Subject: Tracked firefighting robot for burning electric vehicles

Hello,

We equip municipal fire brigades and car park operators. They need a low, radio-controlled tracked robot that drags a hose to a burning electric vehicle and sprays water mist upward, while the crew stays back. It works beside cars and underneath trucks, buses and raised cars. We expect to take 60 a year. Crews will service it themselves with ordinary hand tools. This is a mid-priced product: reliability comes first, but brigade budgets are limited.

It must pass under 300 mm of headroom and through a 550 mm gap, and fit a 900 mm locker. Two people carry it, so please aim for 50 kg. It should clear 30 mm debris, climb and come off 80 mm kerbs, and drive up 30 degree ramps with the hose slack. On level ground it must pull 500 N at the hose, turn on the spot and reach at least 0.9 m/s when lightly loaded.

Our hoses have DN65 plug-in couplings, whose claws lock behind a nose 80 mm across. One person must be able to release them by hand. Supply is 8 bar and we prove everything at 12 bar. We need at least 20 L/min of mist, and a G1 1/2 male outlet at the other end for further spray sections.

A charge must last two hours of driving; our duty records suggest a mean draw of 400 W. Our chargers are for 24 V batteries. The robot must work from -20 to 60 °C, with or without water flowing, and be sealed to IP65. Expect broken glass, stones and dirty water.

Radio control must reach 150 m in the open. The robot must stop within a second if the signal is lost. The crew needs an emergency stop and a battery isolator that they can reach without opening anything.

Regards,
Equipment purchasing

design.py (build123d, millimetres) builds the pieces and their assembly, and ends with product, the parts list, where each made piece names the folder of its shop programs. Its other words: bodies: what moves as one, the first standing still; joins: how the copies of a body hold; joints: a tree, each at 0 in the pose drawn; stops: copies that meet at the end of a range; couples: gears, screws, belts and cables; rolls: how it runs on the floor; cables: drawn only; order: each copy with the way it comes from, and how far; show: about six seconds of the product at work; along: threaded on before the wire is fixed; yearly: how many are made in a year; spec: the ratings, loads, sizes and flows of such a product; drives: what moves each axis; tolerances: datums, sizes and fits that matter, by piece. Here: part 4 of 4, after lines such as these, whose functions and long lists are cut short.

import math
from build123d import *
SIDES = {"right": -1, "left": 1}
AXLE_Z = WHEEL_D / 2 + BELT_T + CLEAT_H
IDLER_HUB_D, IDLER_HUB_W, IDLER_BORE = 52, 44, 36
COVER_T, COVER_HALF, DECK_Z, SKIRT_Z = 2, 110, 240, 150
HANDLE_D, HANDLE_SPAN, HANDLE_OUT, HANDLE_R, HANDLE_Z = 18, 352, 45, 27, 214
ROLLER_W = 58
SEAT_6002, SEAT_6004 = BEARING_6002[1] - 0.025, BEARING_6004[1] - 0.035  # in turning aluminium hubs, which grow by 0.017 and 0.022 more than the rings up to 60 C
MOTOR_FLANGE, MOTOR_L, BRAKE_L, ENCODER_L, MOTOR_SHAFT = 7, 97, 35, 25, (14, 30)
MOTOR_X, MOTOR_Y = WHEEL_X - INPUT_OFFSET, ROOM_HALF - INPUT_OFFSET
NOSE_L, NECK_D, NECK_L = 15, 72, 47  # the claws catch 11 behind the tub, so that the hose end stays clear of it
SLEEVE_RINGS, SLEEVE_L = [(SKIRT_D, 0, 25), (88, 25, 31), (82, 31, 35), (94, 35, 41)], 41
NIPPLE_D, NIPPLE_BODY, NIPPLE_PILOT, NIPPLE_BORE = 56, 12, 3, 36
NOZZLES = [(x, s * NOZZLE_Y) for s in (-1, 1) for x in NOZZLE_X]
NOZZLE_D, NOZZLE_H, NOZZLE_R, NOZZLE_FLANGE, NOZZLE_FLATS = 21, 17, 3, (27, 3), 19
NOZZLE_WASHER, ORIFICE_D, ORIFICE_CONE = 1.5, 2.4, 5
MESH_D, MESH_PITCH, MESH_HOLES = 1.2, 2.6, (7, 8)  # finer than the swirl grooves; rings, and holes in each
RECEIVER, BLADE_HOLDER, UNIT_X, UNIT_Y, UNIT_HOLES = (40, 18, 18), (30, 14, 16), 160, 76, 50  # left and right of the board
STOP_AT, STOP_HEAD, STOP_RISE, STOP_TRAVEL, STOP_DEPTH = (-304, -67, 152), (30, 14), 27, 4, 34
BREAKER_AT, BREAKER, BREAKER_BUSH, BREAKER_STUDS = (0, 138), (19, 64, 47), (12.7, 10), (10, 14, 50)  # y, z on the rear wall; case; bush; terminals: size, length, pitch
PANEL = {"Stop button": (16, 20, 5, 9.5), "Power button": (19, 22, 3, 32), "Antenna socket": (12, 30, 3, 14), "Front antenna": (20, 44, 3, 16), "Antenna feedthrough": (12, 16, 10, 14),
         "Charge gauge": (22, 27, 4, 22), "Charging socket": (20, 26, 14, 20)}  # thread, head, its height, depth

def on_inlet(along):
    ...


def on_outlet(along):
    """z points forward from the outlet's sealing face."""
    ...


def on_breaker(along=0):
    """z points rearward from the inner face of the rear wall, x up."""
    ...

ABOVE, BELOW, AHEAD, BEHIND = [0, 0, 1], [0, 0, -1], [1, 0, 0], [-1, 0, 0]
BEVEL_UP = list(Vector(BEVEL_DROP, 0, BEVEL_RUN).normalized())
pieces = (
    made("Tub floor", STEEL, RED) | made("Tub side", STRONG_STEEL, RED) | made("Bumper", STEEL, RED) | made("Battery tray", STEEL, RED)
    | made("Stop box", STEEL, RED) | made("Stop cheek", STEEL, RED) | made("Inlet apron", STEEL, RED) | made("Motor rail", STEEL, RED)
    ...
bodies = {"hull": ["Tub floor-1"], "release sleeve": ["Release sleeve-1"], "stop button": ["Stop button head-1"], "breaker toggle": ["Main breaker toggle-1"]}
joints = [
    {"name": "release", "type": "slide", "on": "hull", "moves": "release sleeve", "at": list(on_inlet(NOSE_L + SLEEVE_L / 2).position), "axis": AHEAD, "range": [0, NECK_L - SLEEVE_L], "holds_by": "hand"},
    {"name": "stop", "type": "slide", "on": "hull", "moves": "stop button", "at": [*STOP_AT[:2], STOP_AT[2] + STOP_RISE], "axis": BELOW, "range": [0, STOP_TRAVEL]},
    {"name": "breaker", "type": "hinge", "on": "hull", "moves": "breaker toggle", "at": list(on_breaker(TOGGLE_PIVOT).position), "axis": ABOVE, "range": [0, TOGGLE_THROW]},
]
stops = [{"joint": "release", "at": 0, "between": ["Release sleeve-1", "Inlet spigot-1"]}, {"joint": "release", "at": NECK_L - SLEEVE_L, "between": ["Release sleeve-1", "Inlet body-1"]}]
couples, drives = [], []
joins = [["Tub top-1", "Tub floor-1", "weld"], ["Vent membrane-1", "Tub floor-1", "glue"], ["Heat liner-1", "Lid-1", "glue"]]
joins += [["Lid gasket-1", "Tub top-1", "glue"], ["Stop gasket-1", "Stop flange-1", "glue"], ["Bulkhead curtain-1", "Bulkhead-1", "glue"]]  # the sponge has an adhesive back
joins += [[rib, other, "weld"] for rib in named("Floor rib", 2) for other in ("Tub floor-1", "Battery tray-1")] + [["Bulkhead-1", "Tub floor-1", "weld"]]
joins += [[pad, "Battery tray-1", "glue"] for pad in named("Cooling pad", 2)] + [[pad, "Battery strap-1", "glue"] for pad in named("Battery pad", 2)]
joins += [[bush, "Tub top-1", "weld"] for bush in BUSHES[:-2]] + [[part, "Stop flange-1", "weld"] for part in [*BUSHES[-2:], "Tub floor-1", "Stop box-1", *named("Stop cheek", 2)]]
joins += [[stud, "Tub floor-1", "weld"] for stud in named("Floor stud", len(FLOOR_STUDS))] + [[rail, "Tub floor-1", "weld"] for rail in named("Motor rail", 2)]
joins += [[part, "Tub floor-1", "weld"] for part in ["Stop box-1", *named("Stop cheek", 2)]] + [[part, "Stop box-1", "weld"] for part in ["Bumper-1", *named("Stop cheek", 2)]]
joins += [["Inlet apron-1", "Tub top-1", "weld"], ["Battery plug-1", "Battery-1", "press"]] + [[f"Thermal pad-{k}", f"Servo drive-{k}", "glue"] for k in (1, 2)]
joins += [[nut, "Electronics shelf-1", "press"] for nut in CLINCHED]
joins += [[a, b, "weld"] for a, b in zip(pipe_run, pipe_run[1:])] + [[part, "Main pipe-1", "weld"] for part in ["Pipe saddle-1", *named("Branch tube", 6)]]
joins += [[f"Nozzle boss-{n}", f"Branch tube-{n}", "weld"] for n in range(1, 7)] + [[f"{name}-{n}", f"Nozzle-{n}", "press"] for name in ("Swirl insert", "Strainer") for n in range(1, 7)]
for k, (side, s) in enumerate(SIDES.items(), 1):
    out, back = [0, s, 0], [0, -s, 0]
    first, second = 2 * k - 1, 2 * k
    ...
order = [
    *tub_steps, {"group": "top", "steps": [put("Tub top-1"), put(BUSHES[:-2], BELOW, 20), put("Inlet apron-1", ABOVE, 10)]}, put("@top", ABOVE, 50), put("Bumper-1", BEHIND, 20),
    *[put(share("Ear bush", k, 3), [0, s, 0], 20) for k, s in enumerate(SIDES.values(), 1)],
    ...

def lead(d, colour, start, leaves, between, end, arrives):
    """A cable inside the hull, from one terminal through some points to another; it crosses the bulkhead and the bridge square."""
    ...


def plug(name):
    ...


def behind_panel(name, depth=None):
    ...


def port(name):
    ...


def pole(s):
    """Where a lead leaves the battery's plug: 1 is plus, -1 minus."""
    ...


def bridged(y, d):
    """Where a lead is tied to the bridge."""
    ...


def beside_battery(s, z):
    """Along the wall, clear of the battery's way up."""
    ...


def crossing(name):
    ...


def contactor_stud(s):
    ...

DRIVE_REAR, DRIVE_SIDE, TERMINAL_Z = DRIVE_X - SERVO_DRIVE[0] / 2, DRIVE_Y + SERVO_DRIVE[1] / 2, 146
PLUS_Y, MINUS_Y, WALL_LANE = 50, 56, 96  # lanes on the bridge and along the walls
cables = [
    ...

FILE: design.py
    lead(5, "red", contactor_stud(1), ABOVE, [(43, -19, 119), (45, 22, 138), crossing("left plus"), bridged(PLUS_Y, 5)], (DRIVE_REAR, PLUS_Y, TERMINAL_Z), AHEAD),
    lead(5, "black", pole(-1), ABOVE, [(29, 26, 151), (33, -30, 153), crossing("right minus"), bridged(-MINUS_Y, 5)], (DRIVE_REAR, -MINUS_Y, TERMINAL_Z), AHEAD),
    lead(5, "black", pole(-1), ABOVE, [(48, 55, 151), crossing("left minus"), bridged(MINUS_Y, 5)], (DRIVE_REAR, MINUS_Y, TERMINAL_Z), AHEAD),
    lead(5, "red", (DRIVE_REAR, -PLUS_Y, 137), BEHIND, [], (UNIT_X + BLADE_HOLDER[0] / 2, -UNIT_Y + 3, 137), BEHIND),
    lead(2, "red", (UNIT_X - BLADE_HOLDER[0] / 2, -UNIT_Y, 137), BEHIND, [(114, -UNIT_Y, 138), (102, -62, 143), (102, -47, 146)], plug("contactor"), BELOW),
    lead(4, "yellow", behind_panel("Stop button", STOP_DEPTH), BELOW, [(-290, -69, 105), (-262, -78, 112), (-230, -93, 124), *beside_battery(-1, 134), crossing("stop button"), (86, -62, 139), (98, -46, 147), bridged(-43, 4), (143, -43, 150)], plug("stop button"), BELOW),
    lead(3, "black", behind_panel("Power button"), BELOW, [(-252, -62, 104), (-222, -90, 104), *beside_battery(-1, 124), crossing("power button"), (80, -62, 130), (86, -42, 136), (100, -29, 150), bridged(-29, 3), (144, -29, 149)], plug("power button"), BELOW),
    lead(3, "black", behind_panel("Power button"), BELOW, [(-262, -32, 112)], tuple((on_breaker() * Pos(-BREAKER[0] / 2, BREAKER[1] / -4, -BREAKER[2] / 2)).position), ABOVE),
    lead(3, "black", behind_panel("Charge gauge"), BEHIND, [(250, 0, 139), (204, 4, 142), (171, 26, 151)], plug("charge gauge"), BELOW),
    lead(5, "black", behind_panel("Charging socket"), BEHIND, [(282, -81, 145), (240, -82, 152), (130, -80, 154), crossing("charging")], port("charging"), BEHIND),
    lead(2.5, "black", behind_panel("Antenna socket"), BELOW, [(-274, -70, 122), (-272, -40, 102), (-250, 40, 106), *beside_battery(1, 122), crossing("antenna"), (100, 80, 138)], (UNIT_X - RECEIVER[0] / 2, UNIT_Y, 138), AHEAD),
    lead(2.5, "black", behind_panel("Antenna feedthrough"), BEHIND, [(296, 73, 128), (248, 71, 128), (212, 76, 129)], (UNIT_X + RECEIVER[0] / 2, UNIT_Y + 5, 138), BEHIND),
    lead(2.5, "black", behind_panel("Front antenna"), [-w for w in BEVEL_UP], [(344, 77, 178), (361, 74, 150)], behind_panel("Antenna feedthrough", -PANEL["Antenna feedthrough"][2]), BEHIND),
    lead(4, "grey", (UNIT_X + RECEIVER[0] / 2, UNIT_Y - 3, 137), AHEAD, [(198, 54, 136), (192, 18, 140), (172, 5, 153)], plug("receiver"), BELOW),
]
for side, s in SIDES.items():
    cables += [
        lead(8, "orange", (MOTOR_X - MOTOR_L + 12, s * 94, AXLE_Z + 10), ABOVE, [(176, s * 95, 128), (228, s * 96, 135)], (268, s * DRIVE_SIDE, 140), (1, -1.5 * s, 0)),
        lead(4, "green", (MOTOR_X - MOTOR_L - BRAKE_L - ENCODER_L / 2, s * 94, AXLE_Z + 7), ABOVE, [(104, s * 90, 132), (150, s * 91, 136), (205, s * 90, 143)], (224, s * DRIVE_SIDE, 142), (0, -s, 0)),
        lead(3, "grey", (MOTOR_X - MOTOR_L - BRAKE_L / 2, s * 96, AXLE_Z + 7), ABOVE, [(124, s * 98, 132), (134, s * 72, 148)], plug(f"{side} brake"), BELOW),
        lead(3, "blue", plug(f"{side} drive"), ABOVE, [(174, s * 22, 148)], (DRIVE_REAR, s * 32, TERMINAL_Z), AHEAD),
    ]

spec = {
    "size": [780, 480, None], "grams": 50000, "volts": 24, "watts": 400, "run_hours": 2, "ip": 65, "celsius": [-20, 60], "use": "vehicle, outdoor, wet",
    "ambient": 85,  # the air round the board after a dry hour at 60 C
    "mates": [["Pipe nipple-2", "G1 1/2"]],
    "flows": [{"of": "water", "bar": 8, "in": list(on_inlet(10).position), "out": [*NOZZLES[0], DECK_Z + NOZZLE_WASHER + NOZZLE_H - 1], "bore": MESH_D},
              {"of": "water", "bar": 8, "in": list(on_inlet(10).position), "out": list(on_outlet(-5).position), "bore": NIPPLE_BORE}],
    "loads": [{"on": "Inlet spigot-1", "newtons": 500, "way": BEHIND, "at": list(on_inlet(NOSE_L).position)}, {"in": "Main pipe-1", "bar": 12},
              *[{"on": f"Handle-{k}", "newtons": 400, "way": ABOVE, "at": [0, s * (COVER_HALF + HANDLE_OUT), HANDLE_Z]} for k, s in enumerate(SIDES.values(), 1)]],
}


def seats(d, width, band):
    """The two bearing seats of a hub."""
    return {"general": "ISO 2768-mK", "features": [{"at": [d / 2, 0, s * (width / 2 - 4)], "size": band, "ra": 0.8} for s in (-1, 1)]}


# The bands are those of 32 P6 and 42 R6
tolerances = {name: seats(SEAT_6002, ROLLER_W, [-0.012, 0.004]) for name in ("Road roller", "Upper roller")} | {"Idler": seats(SEAT_6004, IDLER_HUB_W, [-0.01, 0.006])}

product = {
    "name": "Tracked firefighting robot",
    "yearly": 60,
    "pieces": pieces,
    "bodies": bodies,
    "joins": joins,
    "joints": joints,
    "stops": stops,
    "couples": couples,
    "drives": drives,
    "cables": cables,
    "order": order,
    "rolls": {"along": AHEAD, "wheels": [[f"{side} sprocket", f"Sprocket-{k}"] for k, side in enumerate(SIDES, 1)]},
    "show": [{"move": {"roll": 800}, "seconds": 2.5}, {"move": {"roll": 0}, "seconds": 2.5}, {"move": {"release": NECK_L - SLEEVE_L}, "seconds": 0.5}, {"move": {"release": 0}, "seconds": 0.5}],
    "spec": spec,
    "tolerances": tolerances,
}
